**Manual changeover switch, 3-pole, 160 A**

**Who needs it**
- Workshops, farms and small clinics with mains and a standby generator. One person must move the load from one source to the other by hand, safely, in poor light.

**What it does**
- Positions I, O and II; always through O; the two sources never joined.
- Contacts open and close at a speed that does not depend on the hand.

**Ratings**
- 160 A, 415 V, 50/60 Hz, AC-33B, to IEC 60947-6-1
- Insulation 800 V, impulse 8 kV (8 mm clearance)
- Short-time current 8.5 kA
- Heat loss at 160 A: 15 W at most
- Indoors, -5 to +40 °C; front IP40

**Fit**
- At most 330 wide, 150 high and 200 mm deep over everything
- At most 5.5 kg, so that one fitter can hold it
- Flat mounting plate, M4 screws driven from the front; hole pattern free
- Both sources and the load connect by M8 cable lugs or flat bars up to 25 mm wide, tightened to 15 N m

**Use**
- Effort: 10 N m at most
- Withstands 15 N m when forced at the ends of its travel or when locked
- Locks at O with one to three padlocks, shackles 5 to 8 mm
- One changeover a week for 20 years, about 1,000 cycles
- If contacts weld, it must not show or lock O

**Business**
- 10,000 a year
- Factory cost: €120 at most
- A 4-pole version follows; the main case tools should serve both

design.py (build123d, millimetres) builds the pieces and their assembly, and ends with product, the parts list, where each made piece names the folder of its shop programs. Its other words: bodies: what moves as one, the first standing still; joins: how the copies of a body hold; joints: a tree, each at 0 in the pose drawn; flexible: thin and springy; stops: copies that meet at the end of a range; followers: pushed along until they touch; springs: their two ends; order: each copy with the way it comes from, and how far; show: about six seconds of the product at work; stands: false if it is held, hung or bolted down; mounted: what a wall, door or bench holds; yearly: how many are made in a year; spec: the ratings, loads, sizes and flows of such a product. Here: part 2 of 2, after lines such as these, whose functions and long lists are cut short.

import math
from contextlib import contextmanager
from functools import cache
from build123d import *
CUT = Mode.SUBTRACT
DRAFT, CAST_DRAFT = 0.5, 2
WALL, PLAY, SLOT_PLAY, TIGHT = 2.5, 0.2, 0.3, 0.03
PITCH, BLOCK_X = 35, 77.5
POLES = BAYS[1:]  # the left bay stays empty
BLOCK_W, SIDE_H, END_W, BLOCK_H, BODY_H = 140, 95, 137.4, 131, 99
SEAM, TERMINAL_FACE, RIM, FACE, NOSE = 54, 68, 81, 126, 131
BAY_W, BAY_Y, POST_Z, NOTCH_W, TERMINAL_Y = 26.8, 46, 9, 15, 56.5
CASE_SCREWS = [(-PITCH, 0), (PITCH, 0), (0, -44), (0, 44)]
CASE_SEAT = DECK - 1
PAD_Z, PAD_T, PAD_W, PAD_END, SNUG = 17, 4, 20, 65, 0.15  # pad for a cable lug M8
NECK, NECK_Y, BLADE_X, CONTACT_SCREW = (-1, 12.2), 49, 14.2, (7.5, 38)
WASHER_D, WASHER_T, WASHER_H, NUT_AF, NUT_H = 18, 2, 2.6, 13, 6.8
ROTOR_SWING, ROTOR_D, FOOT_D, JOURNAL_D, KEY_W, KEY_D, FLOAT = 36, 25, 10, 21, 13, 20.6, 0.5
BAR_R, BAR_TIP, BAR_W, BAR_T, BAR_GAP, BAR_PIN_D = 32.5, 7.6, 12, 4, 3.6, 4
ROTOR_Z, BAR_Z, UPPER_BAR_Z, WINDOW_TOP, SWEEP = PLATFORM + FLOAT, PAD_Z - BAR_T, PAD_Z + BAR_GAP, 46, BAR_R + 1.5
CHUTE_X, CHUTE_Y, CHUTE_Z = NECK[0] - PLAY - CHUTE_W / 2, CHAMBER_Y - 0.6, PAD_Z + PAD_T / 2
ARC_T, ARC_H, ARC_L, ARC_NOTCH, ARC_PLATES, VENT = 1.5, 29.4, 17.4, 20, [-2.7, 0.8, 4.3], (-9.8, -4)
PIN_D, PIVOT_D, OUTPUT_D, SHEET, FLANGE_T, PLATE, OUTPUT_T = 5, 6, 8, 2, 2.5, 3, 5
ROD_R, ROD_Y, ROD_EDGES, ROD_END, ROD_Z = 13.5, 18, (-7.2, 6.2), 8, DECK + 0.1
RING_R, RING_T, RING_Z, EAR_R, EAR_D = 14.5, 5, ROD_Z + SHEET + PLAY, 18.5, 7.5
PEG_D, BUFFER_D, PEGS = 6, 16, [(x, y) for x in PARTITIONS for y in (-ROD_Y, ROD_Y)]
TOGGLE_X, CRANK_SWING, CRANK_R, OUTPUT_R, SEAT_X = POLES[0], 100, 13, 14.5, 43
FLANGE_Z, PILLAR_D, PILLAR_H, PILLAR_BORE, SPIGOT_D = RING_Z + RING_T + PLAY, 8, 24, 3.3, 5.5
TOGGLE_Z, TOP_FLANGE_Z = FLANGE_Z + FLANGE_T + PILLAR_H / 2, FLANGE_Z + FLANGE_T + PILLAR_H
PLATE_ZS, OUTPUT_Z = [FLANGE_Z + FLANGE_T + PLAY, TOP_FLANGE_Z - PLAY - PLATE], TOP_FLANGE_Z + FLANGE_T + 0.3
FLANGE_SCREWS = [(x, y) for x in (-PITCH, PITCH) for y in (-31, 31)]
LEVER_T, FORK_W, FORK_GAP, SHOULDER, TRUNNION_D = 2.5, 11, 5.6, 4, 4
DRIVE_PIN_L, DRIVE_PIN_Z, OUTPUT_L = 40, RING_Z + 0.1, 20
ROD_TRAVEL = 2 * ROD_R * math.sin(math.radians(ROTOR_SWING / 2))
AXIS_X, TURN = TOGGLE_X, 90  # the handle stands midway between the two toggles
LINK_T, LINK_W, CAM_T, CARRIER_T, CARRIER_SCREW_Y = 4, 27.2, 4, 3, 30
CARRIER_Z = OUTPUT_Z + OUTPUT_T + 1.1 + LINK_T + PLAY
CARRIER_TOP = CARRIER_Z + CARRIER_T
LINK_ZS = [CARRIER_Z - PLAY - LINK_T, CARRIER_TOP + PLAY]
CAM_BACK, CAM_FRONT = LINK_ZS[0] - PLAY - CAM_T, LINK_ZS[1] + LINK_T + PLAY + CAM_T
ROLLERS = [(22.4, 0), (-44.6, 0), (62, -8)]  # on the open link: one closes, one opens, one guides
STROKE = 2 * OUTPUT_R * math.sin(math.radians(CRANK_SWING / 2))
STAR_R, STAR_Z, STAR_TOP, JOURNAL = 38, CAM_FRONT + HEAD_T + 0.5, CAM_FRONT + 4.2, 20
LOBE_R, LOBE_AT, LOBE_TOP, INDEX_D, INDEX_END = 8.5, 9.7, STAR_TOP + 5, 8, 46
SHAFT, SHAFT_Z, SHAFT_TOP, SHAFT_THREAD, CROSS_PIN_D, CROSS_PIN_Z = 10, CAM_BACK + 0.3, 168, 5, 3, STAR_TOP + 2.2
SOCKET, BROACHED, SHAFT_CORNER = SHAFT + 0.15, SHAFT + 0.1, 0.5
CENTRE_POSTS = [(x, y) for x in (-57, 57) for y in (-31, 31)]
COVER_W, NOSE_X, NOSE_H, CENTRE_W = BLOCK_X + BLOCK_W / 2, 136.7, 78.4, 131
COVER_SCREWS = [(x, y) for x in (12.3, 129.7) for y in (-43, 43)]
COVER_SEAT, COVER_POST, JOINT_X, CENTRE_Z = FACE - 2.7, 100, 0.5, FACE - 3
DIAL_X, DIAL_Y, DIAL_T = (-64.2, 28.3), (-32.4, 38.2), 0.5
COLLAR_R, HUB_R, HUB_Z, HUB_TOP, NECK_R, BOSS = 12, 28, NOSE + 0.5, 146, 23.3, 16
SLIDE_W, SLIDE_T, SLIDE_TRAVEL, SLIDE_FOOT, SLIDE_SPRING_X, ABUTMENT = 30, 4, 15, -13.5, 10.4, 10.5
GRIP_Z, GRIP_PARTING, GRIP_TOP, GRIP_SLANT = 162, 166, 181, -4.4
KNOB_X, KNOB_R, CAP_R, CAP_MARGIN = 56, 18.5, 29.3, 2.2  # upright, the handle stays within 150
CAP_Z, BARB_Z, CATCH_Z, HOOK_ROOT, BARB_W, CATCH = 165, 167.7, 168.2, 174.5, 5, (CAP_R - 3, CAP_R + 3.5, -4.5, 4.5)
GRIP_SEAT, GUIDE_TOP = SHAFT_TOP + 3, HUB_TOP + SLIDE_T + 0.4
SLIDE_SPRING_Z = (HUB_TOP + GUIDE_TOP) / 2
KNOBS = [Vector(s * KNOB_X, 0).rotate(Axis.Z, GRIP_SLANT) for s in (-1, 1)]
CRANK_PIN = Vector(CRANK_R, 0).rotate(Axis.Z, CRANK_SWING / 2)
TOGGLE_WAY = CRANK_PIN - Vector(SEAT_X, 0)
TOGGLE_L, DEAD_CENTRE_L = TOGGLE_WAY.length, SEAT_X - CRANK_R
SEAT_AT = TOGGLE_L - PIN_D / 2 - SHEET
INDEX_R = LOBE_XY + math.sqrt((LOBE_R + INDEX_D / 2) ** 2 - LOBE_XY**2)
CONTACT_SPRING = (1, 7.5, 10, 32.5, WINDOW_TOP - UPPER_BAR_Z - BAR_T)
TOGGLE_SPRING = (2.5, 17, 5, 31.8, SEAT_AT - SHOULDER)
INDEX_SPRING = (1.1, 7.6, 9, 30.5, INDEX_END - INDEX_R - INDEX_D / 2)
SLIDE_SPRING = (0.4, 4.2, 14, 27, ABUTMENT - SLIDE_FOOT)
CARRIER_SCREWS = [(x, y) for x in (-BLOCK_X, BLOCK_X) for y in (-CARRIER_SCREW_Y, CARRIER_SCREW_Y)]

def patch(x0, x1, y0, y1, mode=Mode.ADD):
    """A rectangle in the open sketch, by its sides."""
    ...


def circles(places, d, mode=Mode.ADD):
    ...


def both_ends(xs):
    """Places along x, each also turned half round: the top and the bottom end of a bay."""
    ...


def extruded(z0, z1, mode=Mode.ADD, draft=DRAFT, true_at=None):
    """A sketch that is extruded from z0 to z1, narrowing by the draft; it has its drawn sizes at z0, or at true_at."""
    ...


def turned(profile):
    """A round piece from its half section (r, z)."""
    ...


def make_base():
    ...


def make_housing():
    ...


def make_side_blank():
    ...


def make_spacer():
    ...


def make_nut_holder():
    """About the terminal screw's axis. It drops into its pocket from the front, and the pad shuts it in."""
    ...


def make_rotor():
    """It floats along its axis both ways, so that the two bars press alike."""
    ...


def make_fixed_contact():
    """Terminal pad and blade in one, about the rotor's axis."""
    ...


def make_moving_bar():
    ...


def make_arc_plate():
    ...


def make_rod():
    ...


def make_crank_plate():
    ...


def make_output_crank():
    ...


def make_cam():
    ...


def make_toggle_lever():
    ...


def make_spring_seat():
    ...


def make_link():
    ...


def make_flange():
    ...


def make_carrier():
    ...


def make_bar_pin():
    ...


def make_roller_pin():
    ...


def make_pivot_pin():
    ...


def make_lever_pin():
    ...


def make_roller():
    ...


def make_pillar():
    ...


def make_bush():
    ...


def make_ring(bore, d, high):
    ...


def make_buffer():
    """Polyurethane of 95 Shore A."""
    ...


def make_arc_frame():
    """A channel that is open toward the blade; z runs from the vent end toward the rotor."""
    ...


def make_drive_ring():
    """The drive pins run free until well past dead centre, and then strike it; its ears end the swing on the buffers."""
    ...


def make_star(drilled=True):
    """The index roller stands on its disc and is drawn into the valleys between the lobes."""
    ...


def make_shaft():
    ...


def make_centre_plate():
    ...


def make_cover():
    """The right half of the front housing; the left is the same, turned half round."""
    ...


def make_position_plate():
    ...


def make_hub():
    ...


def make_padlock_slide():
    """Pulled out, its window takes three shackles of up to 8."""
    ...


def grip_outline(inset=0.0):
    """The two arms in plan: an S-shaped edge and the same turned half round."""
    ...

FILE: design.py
def crown(inset=0.0):
    """All that lies behind the arms' face, which is curved both ways."""
    across, along = 50, 250
    with BuildPart(mode=Mode.PRIVATE) as body:
        with BuildSketch(Plane.YZ):
            with Locations(Location((0, along - across, 0), -90)):
                Circle(across - inset)
            patch(-across, across, 0, along - across + 15, CUT)
        revolve(axis=Axis.Y, revolution_arc=50)
    return Pos(0, 0, GRIP_TOP - along) * Rot(0, 0, GRIP_SLANT) * Rot(0, -25, 0) * body.part


def arms(z0, inset=0.0):
    with BuildPart(mode=Mode.PRIVATE) as body:
        with extruded(z0, GRIP_TOP + 1, draft=1, true_at=GRIP_PARTING):
            add(grip_outline(inset))
        add(crown(inset), mode=Mode.INTERSECT)
        if not inset:
            fillet([e for e in body.faces().sort_by(Axis.Z)[-1].edges() if abs(e.center().X) < KNOB_X - 5], 3)
    return body.part


def knob(z0, inset=0.0):
    """The right one; its dome leans outward."""
    dome, lean = 37, math.radians(15)
    with BuildPart(mode=Mode.PRIVATE) as body:
        with extruded(z0, GRIP_TOP + 5, draft=1, true_at=GRIP_PARTING):
            Circle(KNOB_R - inset)
        with Locations((-(dome - 5) * math.sin(lean), 0, 175.5 - (dome - 5) * math.cos(lean))):
            Sphere(dome - inset, rotation=(90, 0, 0), mode=Mode.INTERSECT)
        if not inset:
            fillet(body.faces().filter_by(GeomType.SPHERE).edges() - body.edges().filter_by(GeomType.CIRCLE), 2.5)
    return Rot(0, 0, GRIP_SLANT) * Pos(KNOB_X, 0, 0) * body.part


def cap_outline(inset=0.0):
    add(grip_outline(CAP_MARGIN + inset))
    Circle(CAP_R - inset, mode=Mode.INTERSECT)


def make_grip():
    with BuildPart() as grip:
        add([arms(GRIP_PARTING), knob(GRIP_PARTING), Rot(0, 0, 180) * knob(GRIP_PARTING)])
        with extruded(GRIP_PARTING, GRIP_Z, draft=15):
            add(grip_outline())
        with extruded(GRIP_PARTING, GRIP_Z, draft=15):
            circles(KNOBS, 2 * KNOB_R)
        with BuildPart(mode=CUT):  # hollow from the back, with ribs
            add([arms(GRIP_Z, 3), knob(GRIP_Z, 3), Rot(0, 0, 180) * knob(GRIP_Z, 3)])
            with extruded(GRIP_TOP + 5, GRIP_Z, CUT, true_at=GRIP_Z):
                Circle(CAP_R + 2)
                patch(-CAP_R - 3, 0, -3.5, 3.5)
                Rectangle(2 * (KNOB_X + KNOB_R), 1.6, rotation=GRIP_SLANT)
        with extruded(GRIP_TOP + 1, CAP_Z, CUT, true_at=CAP_Z):  # seat of the cap
            cap_outline()
        with extruded(CAP_Z, GRIP_SEAT):
            Rectangle(BOSS, BOSS)
        with extruded(GRIP_Z, GUIDE_TOP):  # socket, and ribs that keep the slide's springs in
            Rectangle(BOSS, BOSS)
            for s in (-1, 1):
                patch(s * (SLIDE_SPRING_X - PLAY), s * (SLIDE_SPRING_X + 1.8), SLIDE_FOOT, BOSS / 2)
            Rectangle(2 * SLIDE_SPRING_X + 2, 2)
        with extruded(HUB_TOP, SHAFT_TOP, CUT, true_at=SHAFT_TOP):
            Rectangle(SOCKET, SOCKET)
        with extruded(GRIP_SEAT, SHAFT_TOP, CUT, draft=0):
            Circle(2.75)
        with extruded(GRIP_Z, CATCH_Z, CUT):  # catches for the cap
            with both_ends([0]):
                patch(*CATCH)
        with extruded(GRIP_TOP, CATCH_Z + 1.5, CUT):  # slot to press a hook in and lever the cap off
            patch(-CAP_R - 1.4, -CAP_R + 1, -2, 2)
    return grip.part


def cap_shape():
    with BuildPart(mode=Mode.PRIVATE) as shape:
        with extruded(CAP_Z, GRIP_TOP + 1):
            cap_outline(0.1)
    return shape.part


def make_cap():
    with BuildPart() as cap:
        add(cap_shape())
        add(arms(CAP_Z - 1), mode=Mode.INTERSECT)
        with BuildPart(mode=CUT):
            with extruded(CAP_Z, GRIP_TOP):
                cap_outline(1.6)
            add(crown(2), mode=Mode.INTERSECT)
        with extruded(CAP_Z, HOOK_ROOT, CUT):  # slits free two hooks
            with GridLocations(2 * CAP_R - 2, 9, 2, 2):
                Rectangle(6, 2)
        with BuildSketch(Plane.XZ):
            for s in (-1, 1):
                Polygon((s * (CAP_R - 1), CAP_Z), (s * (CAP_R - 0.3), CAP_Z), (s * (CAP_R + 0.5), BARB_Z), (s * (CAP_R - 0.3), CATCH_Z + 0.3), (s * (CAP_R - 1), CATCH_Z + 0.3), align=None)
        extrude(amount=BARB_W / 2, both=True)
    return cap.part


def make_spring(wire, outside, coils, free, fitted):
    return make_ring(outside - 2 * wire, outside, fitted)


def make_pan_screw(d, length, head, high, point=0.0):
    with BuildPart() as screw:
        add(turned([(0, -length), (d / 10 if point else d * 0.38, -length), (d / 2, (point or d * 0.12) - length), (d / 2, 0), (head / 2, 0), (head / 2, high), (0, high)]))
        fillet(screw.edges().group_by(Axis.Z)[-1], high * 0.55)
        with BuildSketch(Plane.XY.offset(high)):
            for turn in (45, 135):
                Rectangle(head * 0.55, d * 0.22, rotation=turn)
        extrude(amount=-high * 0.65, mode=CUT)
    return screw.part


def make_socket_screw(d, length, head, key):
    with BuildPart() as screw:
        add(turned([(0, -length), (d * 0.4, -length), (d / 2, d * 0.1 - length), (d / 2, 0), (head / 2, 0), (head / 2, d * 0.9), (head / 2 - d * 0.09, d), (0, d)]))
        with BuildSketch(Plane.XY.offset(d)):
            RegularPolygon(key / 2, 6, major_radius=False)
        extrude(amount=-d * 0.55, mode=CUT)
    return screw.part


def make_contact_washer():
    rim, flat = Vector(WASHER_D / 2, WASHER_T * 0.7), Vector(6.6, WASHER_H)
    middle, slope = (rim + flat) / 2, math.degrees(math.atan2(flat.Y - rim.Y, rim.X - flat.X))
    with BuildPart() as washer:
        add(turned([(4.2, WASHER_H - WASHER_T), (rim.X, 0), (rim.X, rim.Y), (flat.X, flat.Y), (4.2, WASHER_H)]))
        with PolarLocations(middle.X, 48), Locations(Location((0, 0, middle.Y), (0, slope, 0))):  # serrations
            Box(2, 0.5, 0.4, mode=CUT)
    return washer.part


def make_nut():
    with BuildPart() as nut:
        with BuildSketch():
            RegularPolygon(NUT_AF / 2, 6, major_radius=False)
            Circle(4, mode=CUT)
        extrude(amount=NUT_H)
    return nut.part


def make_dowel(d, length):
    return turned([(0, 0), (d / 2 - 0.3, 0), (d / 2, 0.5), (d / 2, length - 0.5), (d / 2 - 0.3, length), (0, length)])


def make_cross_pin():
    with BuildPart() as pin:
        Cylinder(CROSS_PIN_D / 2, JOURNAL)
        Hole(CROSS_PIN_D / 2 - 0.6)
        with Locations((0, CROSS_PIN_D / 2)):
            Box(0.4, CROSS_PIN_D, JOURNAL, mode=CUT)
    return pin.part


def make_insert():
    return turned([(1.5, -6), (2, -6), (2, 0), (1.5, 0)])


# Places. PANEL stands the switch up, with the lowest edge of the bases on the floor.
PANEL = Pos(0, 0, BLOCK_H / 2 + SEAM * math.tan(math.radians(DRAFT))) * Rot(90, 0, 0)
HALF_TURNS = [Rot(0, 0, 0), Rot(0, 0, 180)]
BLOCKS = [PANEL * Pos(x, 0) for x in (-BLOCK_X, BLOCK_X)]
AXES = [block * Pos(x, 0) for block in BLOCKS for x in POLES]
ENDS = [axis * turn for axis in AXES for turn in HALF_TURNS]
TERMINALS = [end * Pos(0, TERMINAL_Y) for end in ENDS]
CHUTES = [end * Pos(CHUTE_X, CHUTE_Y, CHUTE_Z) * Rot(90, 0, 0) for end in ENDS]
ROTORS = [axis * Rot(0, 0, ROTOR_SWING / 2) for axis in AXES]
RODS = [block * Pos(POLES[1], 0, ROD_Z) * turn * Pos(-ROD_TRAVEL / 2, ROD_Y) for block in BLOCKS for turn in HALF_TURNS]
TOGGLES = [block * Pos(TOGGLE_X, 0) * turn for block, turn in zip(BLOCKS, HALF_TURNS[::-1])]
CRANKS = [toggle * Rot(0, 0, CRANK_SWING / 2) for toggle in TOGGLES]
LEVERS = [toggle * turn * Pos(SEAT_X, 0, TOGGLE_Z) * Rot(0, 0, math.degrees(math.atan2(TOGGLE_WAY.Y, TOGGLE_WAY.X)) - 90) for toggle in TOGGLES for turn in HALF_TURNS]
HANDLE = PANEL * Pos(AXIS_X, 0)
LINKS = [HANDLE * turn * Pos(0, 0, z) for turn, z in zip(HALF_TURNS[::-1], LINK_ZS)]
AXLES = [link * Pos(x, y, LINK_T / 2) * Rot(0 if (b == 1) == (y == 0) else 180, 0, 0) * Pos(0, 0, LINK_T / 2) for b, link in enumerate(LINKS) for x, y in ROLLERS]
CAMS = [HANDLE * Pos(0, 0, CAM_BACK + CAM_T) * Rot(0, 180, 0), HANDLE * Pos(0, 0, CAM_FRONT - CAM_T)]
INDEX = HANDLE * Pos(INDEX_R, 0, STAR_TOP + INDEX_D / 2 + 0.1)
COVERS = [PANEL * turn for turn in HALF_TURNS[::-1]]

if __name__ == "__main__":
    base, housing, blank, holder, contact = make_base(), make_housing(), make_side_blank(), make_nut_holder(), make_fixed_contact()
    rotor, bar, bar_pin, arc_frame, arc_plate = make_rotor(), make_moving_bar(), make_bar_pin(), make_arc_frame(), make_arc_plate()
    ring, rod, flange, pillar, crank_plate = make_drive_ring(), make_rod(), make_flange(), make_pillar(), make_crank_plate()
    lever, seat, link, roller, roller_pin, cover = make_toggle_lever(), make_spring_seat(), make_link(), make_roller(), make_roller_pin(), make_cover()
    contact_spring, toggle_spring, slide_spring = make_spring(*CONTACT_SPRING), make_spring(*TOGGLE_SPRING), make_spring(*SLIDE_SPRING)
    terminal_screw, washer, nut, insert = make_socket_screw(8, 20, 13, 6), make_contact_washer(), make_nut(), make_insert()
    case_screw, flange_screw, carrier_screw = make_pan_screw(2.9, 16, 5.5, 2.4, 2.3), make_socket_screw(3, 35, 5.5, 2.5), make_pan_screw(4.2, 16, 8, 3.5, 3.4)
    cover_screw, shaft_screw = make_pan_screw(3, 30, 5.6, 2.4), make_pan_screw(SHAFT_THREAD, 12, 9.5, 3.7)
    drive_pin, output_pin, pivot_pin, lever_pin = make_dowel(PIN_D, DRIVE_PIN_L), make_dowel(OUTPUT_D, OUTPUT_L), make_pivot_pin(), make_lever_pin()
    contact_screw, buffer, output_crank, cam = make_pan_screw(2.9, 13, 5.5, 2.4, 2.3), make_buffer(), make_output_crank(), make_cam()
    assembly = Compound(children=[
        *[block * base for block in BLOCKS],  # Base
        *[block * turn * housing for block, turn in zip(BLOCKS, HALF_TURNS)],  # Intermediate housing
        *[place * Pos(COVER_W, 0) * blank for place in COVERS],  # Side blank
        PANEL * make_spacer(),  # Spacer-1
        *[place * holder for place in TERMINALS],  # Nut holder
        *[place * Pos(0, 0, PAD_Z - NUT_H) * nut for place in TERMINALS],  # Terminal nut
        *[end * Pos(0, 0, PAD_Z) * contact for end in ENDS],  # Fixed contact
        *[end * Pos(*CONTACT_SCREW, PAD_Z + PAD_T) * contact_screw for end in ENDS],  # Contact screw
        *[place * Pos(0, 0, PAD_Z + PAD_T) * washer for place in TERMINALS],  # Contact washer
        *[place * Pos(0, 0, PAD_Z + PAD_T + WASHER_H) * terminal_screw for place in TERMINALS],  # Terminal screw
        *[place * arc_frame for place in CHUTES],  # Arc frame
        *[place * Pos(x - ARC_T / 2, 0, PLAY) * Rot(90, 90, 0) * arc_plate for place in CHUTES for x in ARC_PLATES],  # Arc plate
        *[place * rotor for place in ROTORS],  # Rotor
        *[place * Pos(0, 0, z) * bar for place in ROTORS for z in (BAR_Z, UPPER_BAR_Z)],  # Moving bar
        *[place * Pos(0, 0, PAD_Z) * bar_pin for place in ROTORS],  # Bar pin
        *[place * Pos(0, 0, UPPER_BAR_Z + BAR_T) * contact_spring for place in ROTORS],  # Contact spring
        *[block * Pos(x, y, CASE_SEAT) * case_screw for block in BLOCKS for x, y in CASE_SCREWS],  # Case screw
        *[place * rod for place in RODS],  # Actuating rod
        *[place * Pos(0, 0, RING_Z) * ring for place in ROTORS],  # Drive ring
        *[block * Pos(x, y, RING_Z) * buffer for block in BLOCKS for x, y in PEGS],  # Buffer
        *[block * Pos(0, 0, z) * flange for block in BLOCKS for z in (FLANGE_Z, TOP_FLANGE_Z)],  # Flange
        *[block * Pos(x, y, FLANGE_Z + FLANGE_T) * pillar for block in BLOCKS for x, y in FLANGE_SCREWS],  # Pillar
        *[block * Pos(x, y, TOP_FLANGE_Z + FLANGE_T) * flange_screw for block in BLOCKS for x, y in FLANGE_SCREWS],  # Flange screw
        *[crank * Pos(0, 0, z) * crank_plate for crank in CRANKS for z in PLATE_ZS],  # Crank plate
        *[crank * pivot_pin for crank in CRANKS],  # Pivot pin
        *[crank * Pos(x, 0, DRIVE_PIN_Z) * drive_pin for crank in CRANKS for x in (CRANK_R, -CRANK_R)],  # Drive pin
        *[crank * Pos(0, 0, OUTPUT_Z) * output_crank for crank in CRANKS],  # Output crank
        *[crank * Pos(0, OUTPUT_R, OUTPUT_Z) * output_pin for crank in CRANKS],  # Link pin
        *[place * Pos(0, 0, -LEVER_T / 2) * lever for place in LEVERS],  # Toggle lever
        *[place * lever_pin for place in LEVERS],  # Lever pin
        *[place * Pos(0, SHOULDER) * Rot(-90, 0, 0) * toggle_spring for place in LEVERS],  # Toggle spring
        *[place * Pos(0, SEAT_AT) * Rot(-90, 0, 0) * seat for place in LEVERS],  # Spring seat
        *[place * link for place in LINKS],  # Link
        *[place * roller_pin for place in AXLES],  # Roller pin
        *[place * Pos(0, 0, PLAY / 2) * roller for place in AXLES],  # Roller
        PANEL * Pos(0, 0, CARRIER_Z) * make_carrier(),  # Carrier-1
        *[PANEL * Pos(x, y, CARRIER_TOP) * carrier_screw for x, y in CARRIER_SCREWS],  # Carrier screw
        *[PANEL * Pos(x, y, CARRIER_Z) * Rot(180, 0, 0) * carrier_screw for x, y in CENTRE_POSTS],  # Carrier screw
        *[place * cam for place in CAMS],  # Selector cam
        HANDLE * Pos(0, 0, CAM_BACK + CAM_T) * make_bush(),  # Shaft bush-1
        HANDLE * make_star(),  # Index star-1
        HANDLE * Pos(0, 0, SHAFT_Z) * make_shaft(),  # Shaft-1
        HANDLE * Pos(0, 0, CROSS_PIN_Z) * Rot(90, 0, 0) * make_cross_pin(),  # Cross pin-1
        HANDLE * Pos(0, 0, CAM_BACK - 1) * make_ring(5.3, 15, 1),  # Shaft washer-1
        *[HANDLE * place * shaft_screw for place in (Pos(0, 0, CAM_BACK - 1) * Rot(180, 0, 0), Pos(0, 0, GRIP_SEAT))],  # Shaft screw
        INDEX * Pos(0, 0, -INDEX_D / 2) * make_dowel(INDEX_D, INDEX_D),  # Index roller-1
        INDEX * Pos(INDEX_D / 2, 0) * Rot(0, 90, 0) * make_spring(*INDEX_SPRING),  # Index spring-1
        PANEL * make_centre_plate(),  # Centre plate-1
        *[place * cover for place in COVERS],  # Front cover
        *[place * Pos(x, y, COVER_POST) * insert for place in COVERS for x, y in COVER_SCREWS],  # Insert
        *[block * Pos(x, y, FLANGE_Z) * insert for block in BLOCKS for x, y in FLANGE_SCREWS],  # Insert
        *[place * Pos(x, y, COVER_SEAT) * cover_screw for place in COVERS for x, y in COVER_SCREWS],  # Cover screw
        PANEL * Pos(0, 0, NOSE - DIAL_T) * make_position_plate(),  # Position plate-1
        HANDLE * make_hub(),  # Handle hub-1
        HANDLE * make_padlock_slide(),  # Padlock slide-1
        *[HANDLE * Pos(s * SLIDE_SPRING_X, SLIDE_FOOT, SLIDE_SPRING_Z) * Rot(-90, 0, 0) * slide_spring for s in (-1, 1)],  # Slide spring
        HANDLE * make_grip(),  # Handle-1
        HANDLE * make_cap(),  # Handle cap-1
    ])


def at(place, x=0, y=0, z=0):
    return list((place * Pos(x, y, z)).position)


def way(place, x=0, y=0, z=0):
    return list((place * Pos(x, y, z)).position - place.position)


def copies(name, count, of=0):
    """The copies of a piece in one of several like sets."""
    return [f"{name}-{of * count + k + 1}" for k in range(count)]


def made(name, material, finish):
    return {name: {"folder": name.lower().replace(" ", "_"), "material": material, "finish": finish}}


def put(names, side=(0, -1, 0), travel=100, **more):
    return {"put": [names] if isinstance(names, str) else names, "from": list(side), "travel": travel, **more}


GREY, BLACK, OUT, BACK = "#50505b plastic", "#363636 plastic", [0, -1, 0], [0, 1, 0]
NYLON, MILD, STRONG, HEADED, CASE = "PA6-GF30 V0", "steel DC01", "structural steel S355", "cold-heading steel C10C", "case-hardening steel 16MnCr5"
HARD = {"material": "hardened steel, 60 HRC", "finish": "ground steel"}
bodies = {"frame": [], "handle": [*copies("Selector cam", 2), "Shaft bush-1", "Index star-1", "Shaft-1", "Cross pin-1", "Shaft washer-1", *copies("Shaft screw", 2),
                                  "Handle hub-1", "Handle-1", "Handle cap-1", *copies("Slide spring", 2)], "padlock": ["Padlock slide-1"], "index": ["Index roller-1"]}
joints = [{"name": "handle", "type": "hinge", "on": "frame", "moves": "handle", "at": at(HANDLE, z=NOSE), "axis": OUT, "range": [-TURN, TURN], "holds_by": ["Index roller-1", "Index star-1"]},
          {"name": "padlock", "type": "slide", "on": "handle", "moves": "padlock", "at": at(HANDLE, z=HUB_TOP), "axis": [0, 0, 1], "range": [0, SLIDE_TRAVEL]},  # at O only: elsewhere the collar bars the bolt
          {"name": "index", "type": "slide", "on": "frame", "moves": "index", "at": at(INDEX), "axis": way(INDEX, x=1), "range": [0, LOBE_AT + LOBE_R + INDEX_D / 2 - INDEX_R + 0.1]}]
followers = [{"joint": "index", "between": ["Index roller-1", "Index star-1"], "toward": -1}]
springs = [{"copy": "Index spring-1", "from": ["index", at(INDEX, INDEX_D / 2)], "to": ["frame", at(INDEX, INDEX_END - INDEX_R)]}]
springs += [{"copy": copy, "from": ["padlock", at(HANDLE, x, SLIDE_FOOT, SLIDE_SPRING_Z)], "to": ["handle", at(HANDLE, x, ABUTMENT, SLIDE_SPRING_Z)]}
            for copy, x in zip(copies("Slide spring", 2), (-SLIDE_SPRING_X, SLIDE_SPRING_X))]
joins, groups = [["Handle cap-1", "Handle-1", "snap"], ["Position plate-1", "Centre plate-1", "glue"], ["Cross pin-1", "Shaft-1", "press"], ["Cross pin-1", "Index star-1", "press"]], []
for b in (0, 1):
    housing, inserts = f"Intermediate housing-{b + 1}", copies("Insert", 4, b) + copies("Insert", 4, b + 2)
    joins += [[insert, housing, "press"] for insert in inserts]  # knurled and set hot
    groups.append({"group": f"housing {b + 1}", "steps": [{"put": [housing]}, put(inserts, OUT, 20)]})


def moves(body, names, kind, on, place, axis, travel, between, **how):
    """A body that another piece pushes along its joint; with toward, a spring keeps it against that piece."""
    bodies[body] = names
    joints.append({"name": body, "type": kind, "on": on, "moves": body, "at": place, "axis": axis, "range": [0, travel]})
    followers.append({"joint": body, "between": between, **(how or {"pushed": True})})


for b, source in enumerate(("I", "II")):
    n, plates, pins, rods = b + 1, copies("Crank plate", 2, b), copies("Drive pin", 2, b), copies("Actuating rod", 2, b)
    link, cam, pivot, output, output_pin = (f"{name}-{n}" for name in ("Link", "Selector cam", "Pivot pin", "Output crank", "Link pin"))
    rollers, axles, (lower_flange, upper_flange), pillars = copies("Roller", 3, b), copies("Roller pin", 3, b), copies("Flange", 2, b), copies("Pillar", 4, b)
    moves(f"link {source}", [link, *rollers, *axles], "slide", "frame", at(LINKS[b], z=LINK_T / 2), way(LINKS[b], x=1), STROKE, [rollers[0], cam])
    followers.append({"joint": f"link {source}", "between": [rollers[1], cam], "pushed": True})
    moves(f"crank {source}", [*plates, *pins, pivot, output, output_pin], "hinge", "frame", at(CRANKS[b], z=TOGGLE_Z), BACK, CRANK_SWING, [output_pin, link])
    joins += [[pin, plate, "press"] for pin in (*pins, pivot) for plate in (*plates, output)] + [[output_pin, output, "press"]] + [[axle, link, "press"] for axle in axles]
    joins += [[pillar, flange, "press"] for pillar in pillars for flange in (lower_flange, upper_flange)]
    sides = [way(place, z=1) for place in AXLES[3 * b:3 * b + 3]]
    groups.append({"group": f"link {source}", "steps": [{"put": [link]}, *[put(name, side, 20) for name, side in zip(rollers + axles, 2 * sides)]]})
    for k, pin in enumerate(pins, 2 * b + 1):
        place, lever, lever_pin, seat, spring = LEVERS[k - 1], f"Toggle lever-{k}", f"Lever pin-{k}", f"Spring seat-{k}", f"Toggle spring-{k}"
        moves(f"lever {k}", [lever, lever_pin], "hinge", "frame", at(place), OUT, 2 * math.degrees(math.asin(CRANK_PIN.Y / TOGGLE_L)), [lever, pin])
        moves(f"seat {k}", [seat, spring], "slide", f"lever {k}", at(place, y=SEAT_AT), way(place, y=-1), TOGGLE_L - DEAD_CENTRE_L + 0.1, [seat, pin], toward=-1)
        joins.append([lever_pin, lever, "press"])
        springs.append({"copy": spring, "from": [f"lever {k}", at(place, y=SHOULDER)], "to": [f"seat {k}", at(place, y=SEAT_AT)]})
        groups.append({"group": f"lever {k}", "steps": [{"put": [lever_pin]}, put(lever, OUT, 20), put(spring, way(place, y=1), 40), put(seat, way(place, y=1), 20)]})
    for r in range(3 * b + 1, 3 * b + 4):
        place, ring, spring, (lower, upper) = ROTORS[r - 1], f"Drive ring-{r}", f"Contact spring-{r}", copies("Moving bar", 2, r - 1)
        moves(f"rotor {r}", [f"Rotor-{r}", lower, f"Bar pin-{r}", spring, ring], "hinge", "frame", at(place, z=SEAM), BACK, ROTOR_SWING, [ring, pins[0] if r % 3 == 1 else rods[0]])
        moves(f"bar {r}", [upper], "slide", f"rotor {r}", at(place, z=UPPER_BAR_Z), OUT, PAD_T - BAR_GAP + 0.1, [upper, f"Fixed contact-{2 * r - 1}"], toward=-1)
        for k, rod in enumerate(rods if r % 3 == 1 else [], 2 * b):
            moves(f"rod {k + 1}", [rod], "slide", "frame", at(RODS[k]), way(RODS[k], x=1), ROD_TRAVEL, [rod, ring])
        springs.append({"copy": spring, "from": [f"bar {r}", at(place, z=UPPER_BAR_Z + BAR_T)], "to": [f"rotor {r}", at(place, z=WINDOW_TOP)]})
        groups.append({"group": f"bars {r}", "steps": [{"put": [f"Bar pin-{r}"]}, put(lower, BACK, 20), put(upper, OUT, 20)]})
        groups.append({"group": f"rotor {r}", "steps": [{"put": [f"Rotor-{r}"]}, {"put": [f"@bars {r}"], "path": [way(place, z=3.2), way(place, y=50)]}, put(spring, way(place, y=1), 30)]})
    groups.append({"group": f"toggle {source}", "steps": [{"put": [pivot]}, put(plates[0], BACK, 20), put(plates[1], OUT, 20), put(pins, OUT, 50),
                                                          *[put(f"@lever {k + 1}", way(LEVERS[k], y=-1), 20) for k in (2 * b, 2 * b + 1)]]})
    groups.append({"group": f"output {source}", "steps": [{"put": [output]}, put(output_pin, OUT, 20)]})
    groups.append({"group": f"drive {source}", "steps": [{"put": [lower_flange]}, put(pillars, OUT, 20), put(f"@toggle {source}", OUT, 40), put(upper_flange, OUT, 40),
                                                         put(f"@output {source}", OUT, 20)]})
groups += [{"group": f"chute {k + 1}", "steps": [{"put": [f"Arc frame-{k + 1}"]}, put(copies("Arc plate", 3, k), way(place, z=-1), 25)]} for k, place in enumerate(CHUTES)]

product = {
    "name": "Manual source changeover switch, 3 poles, 160 A",
    "yearly": 10000,
    "pieces": {  # contacts, cams, links and pivots are greased
        **made("Base", "BMC", GREY), **made("Intermediate housing", NYLON, GREY), **made("Side blank", "PC V0", GREY), **made("Spacer", "PC V0", GREY),
        **made("Nut holder", NYLON, GREY), **made("Fixed contact", "copper ETP", "silver"), **made("Moving bar", "copper ETP", "silver"),
        **made("Rotor", "BMC", "#d8d2c0 plastic"), **made("Bar pin", HEADED, "zinc steel"), **made("Contact spring", "spring steel", "steel"),
        **made("Arc frame", NYLON, "#b0432c plastic"), **made("Arc plate", MILD, "zinc steel"), **made("Drive ring", "zinc", "zinc"), **made("Buffer", "rubber PU", "#d9a441 rubber"),
        **made("Actuating rod", STRONG, "zinc steel"), **made("Flange", "steel C45", "zinc steel"), **made("Pillar", HEADED, "zinc steel"),
        **made("Crank plate", STRONG, "zinc steel"), **made("Output crank", STRONG, "zinc steel"), **made("Pivot pin", CASE, "ground steel"),
        **made("Toggle lever", MILD, "zinc steel"), **made("Spring seat", MILD, "zinc steel"), **made("Lever pin", HEADED, "zinc steel"),
        **made("Toggle spring", "spring steel", "steel"), **made("Link", "steel C45", "zinc steel"), **made("Roller pin", CASE, "ground steel"),
        **made("Roller", CASE, "ground steel"), **made("Carrier", STRONG, "zinc steel"), **made("Selector cam", CASE, "zinc steel"), **made("Shaft bush", CASE, "ground steel"),
        **made("Index star", "zinc", "zinc"), **made("Shaft", "steel C45", "zinc steel"), **made("Index spring", "spring steel", "steel"), **made("Centre plate", "PC V0", GREY),
        **made("Front cover", "PC V0", GREY), **made("Position plate", "PC", "#ececec plastic"), **made("Handle hub", "PA6-GF30", BLACK),
        **made("Padlock slide", "PA6-GF30", BLACK), **made("Slide spring", "spring steel", "steel"), **made("Handle", "PA6-GF30", BLACK), **made("Handle cap", "PA6", BLACK),
        "Terminal screw": {"bought": "ISO4762 M8x20", "finish": "zinc steel"},
        "Terminal nut": {"bought": "ISO4032 M8", "finish": "zinc steel"},
        "Contact washer": {"bought": "serrated conical contact washer M8, 8.4 x 18 x 2, 2.6 high", "material": "spring steel", "finish": "zinc steel", "grams": 3.1},
        "Contact screw": {"bought": "TAPPING 2.9x13"},
        "Case screw": {"bought": "TAPPING 2.9x16"},
        "Flange screw": {"bought": "ISO4762 M3x35"},  # its thread has a locking patch
        "Carrier screw": {"bought": "TAPPING 4.2x16"},
        "Shaft screw": {"bought": "ISO7045 M5x12"},  # its thread has a locking patch
        "Cover screw": {"bought": "ISO7045 M3x30", "finish": "blackened steel"},
        "Insert": {"bought": "INSERT M3x6"},
        "Shaft washer": {"bought": "large or penny washer ISO7093 M5, 15 x 1, zinc steel", "material": "mild steel", "finish": "zinc steel", "grams": 1.2},
        "Cross pin": {"bought": "slotted spring pin ISO 8752 3 x 20, heavy duty, 6.32 kN", "material": "spring steel", "finish": "oiled spring steel", "grams": 0.7, "flexible": True},
        "Index roller": {"bought": "cylindrical roller 8 x 8, DIN 5402", **HARD, "grams": 3.1},
        "Drive pin": {"bought": "hardened dowel pin 5 m6 x 40, steel, ISO 8734", **HARD, "grams": 6.2},
        "Link pin": {"bought": "hardened dowel pin 8 m6 x 20, steel, ISO 8734", **HARD, "grams": 7.9}},
    "bodies": bodies,
    "joins": joins,
    "joints": joints,
    "stops": [{"joint": "handle", "at": s * TURN, "between": ["Index star-1", "Centre plate-1"]} for s in (-1, 1)]
    + [{"joint": "padlock", "at": end, "between": ["Padlock slide-1", "Handle hub-1"]} for end in (0, SLIDE_TRAVEL)],
    "followers": followers,
    "springs": springs,

    "order": [
        *groups,
        {"group": "shaft", "steps": [{"put": ["Index star-1"]}, put("Shaft-1", BACK, 80), put("Cross pin-1", [0, 0, 1], 50)]},
        {"group": "selector", "steps": [{"put": ["Centre plate-1"]}, *[put(name, BACK, 90) for name in ("Index spring-1", "Index roller-1", "@shaft", "Selector cam-2", "Shaft bush-1", "@link II", "Carrier-1")],
                                        put(copies("Carrier screw", 4, 1), BACK, 30), *[put(name, BACK, 30) for name in ("@link I", "Selector cam-1", "Shaft washer-1", "Shaft screw-1")]]},
        {"put": ["Base-1"]}, put("Base-2"),
        put([f"@chute {k + 1}" for k in range(len(CHUTES))], OUT, 60),
        *[put(f"@rotor {r + 1}", OUT, 60, turn={"at": at(place), "axis": BACK, "angle": ROTOR_SWING}) for r, place in enumerate(ROTORS)],
        *[put(copies(name, len(ENDS)), OUT, 60) for name in ("Nut holder", "Terminal nut", "Fixed contact", "Contact screw", "Contact washer", "Terminal screw")],
        put(["@housing 1", "@housing 2"], OUT, 50), put(copies("Case screw", 8)),
        put(copies("Actuating rod", 4)), put(copies("Drive ring", 6)), put(copies("Buffer", 2 * len(PEGS))), put(["@drive I", "@drive II"]), put(copies("Flange screw", 8)),
        put("Spacer-1"), put(copies("Side blank", 2)), put("@selector"), put(copies("Carrier screw", 4)),
        put("Front cover-1"), put("Front cover-2"), put(copies("Cover screw", 8)), put("Position plate-1"),
        put("Handle hub-1"), put("Padlock slide-1"), put(copies("Slide spring", 2)), put("Handle-1"), put("Shaft screw-2"), put("Handle cap-1")],
    "show": [{"move": {"handle": TURN}, "seconds": 1.3}, {"move": {"handle": 0}, "seconds": 1}, {"move": {"handle": -TURN}, "seconds": 1.3}, {"move": {"handle": 0}, "seconds": 1},
             {"move": {"padlock": SLIDE_TRAVEL}, "seconds": 0.8}, {"move": {"padlock": 0}, "seconds": 0.6}],
    "stands": False,
    "mounted": ["Base-1", "Base-2"],  # the installer's screws bear on the housings and pass through the bases
    # ka is the short-time current, since fault protection lies upstream; IP40 holds for the front only, the terminals are open
    "spec": {"volts": 415, "amps": 160, "hz": 50, "ka": 8.5, "bil_kv": 8, "watts_lost": 12, "ip": 40, "size": [295, None, 132], "grams": 4800,
             "mates": [*[[contact, "lug M8"] for contact in copies("Fixed contact", len(ENDS))], *[[base, "plate with 4 holes M4 at 70 x 100"] for base in copies("Base", 2)]],
             "loads": [{"joint": "handle", "newton_metres": 15}]},
}
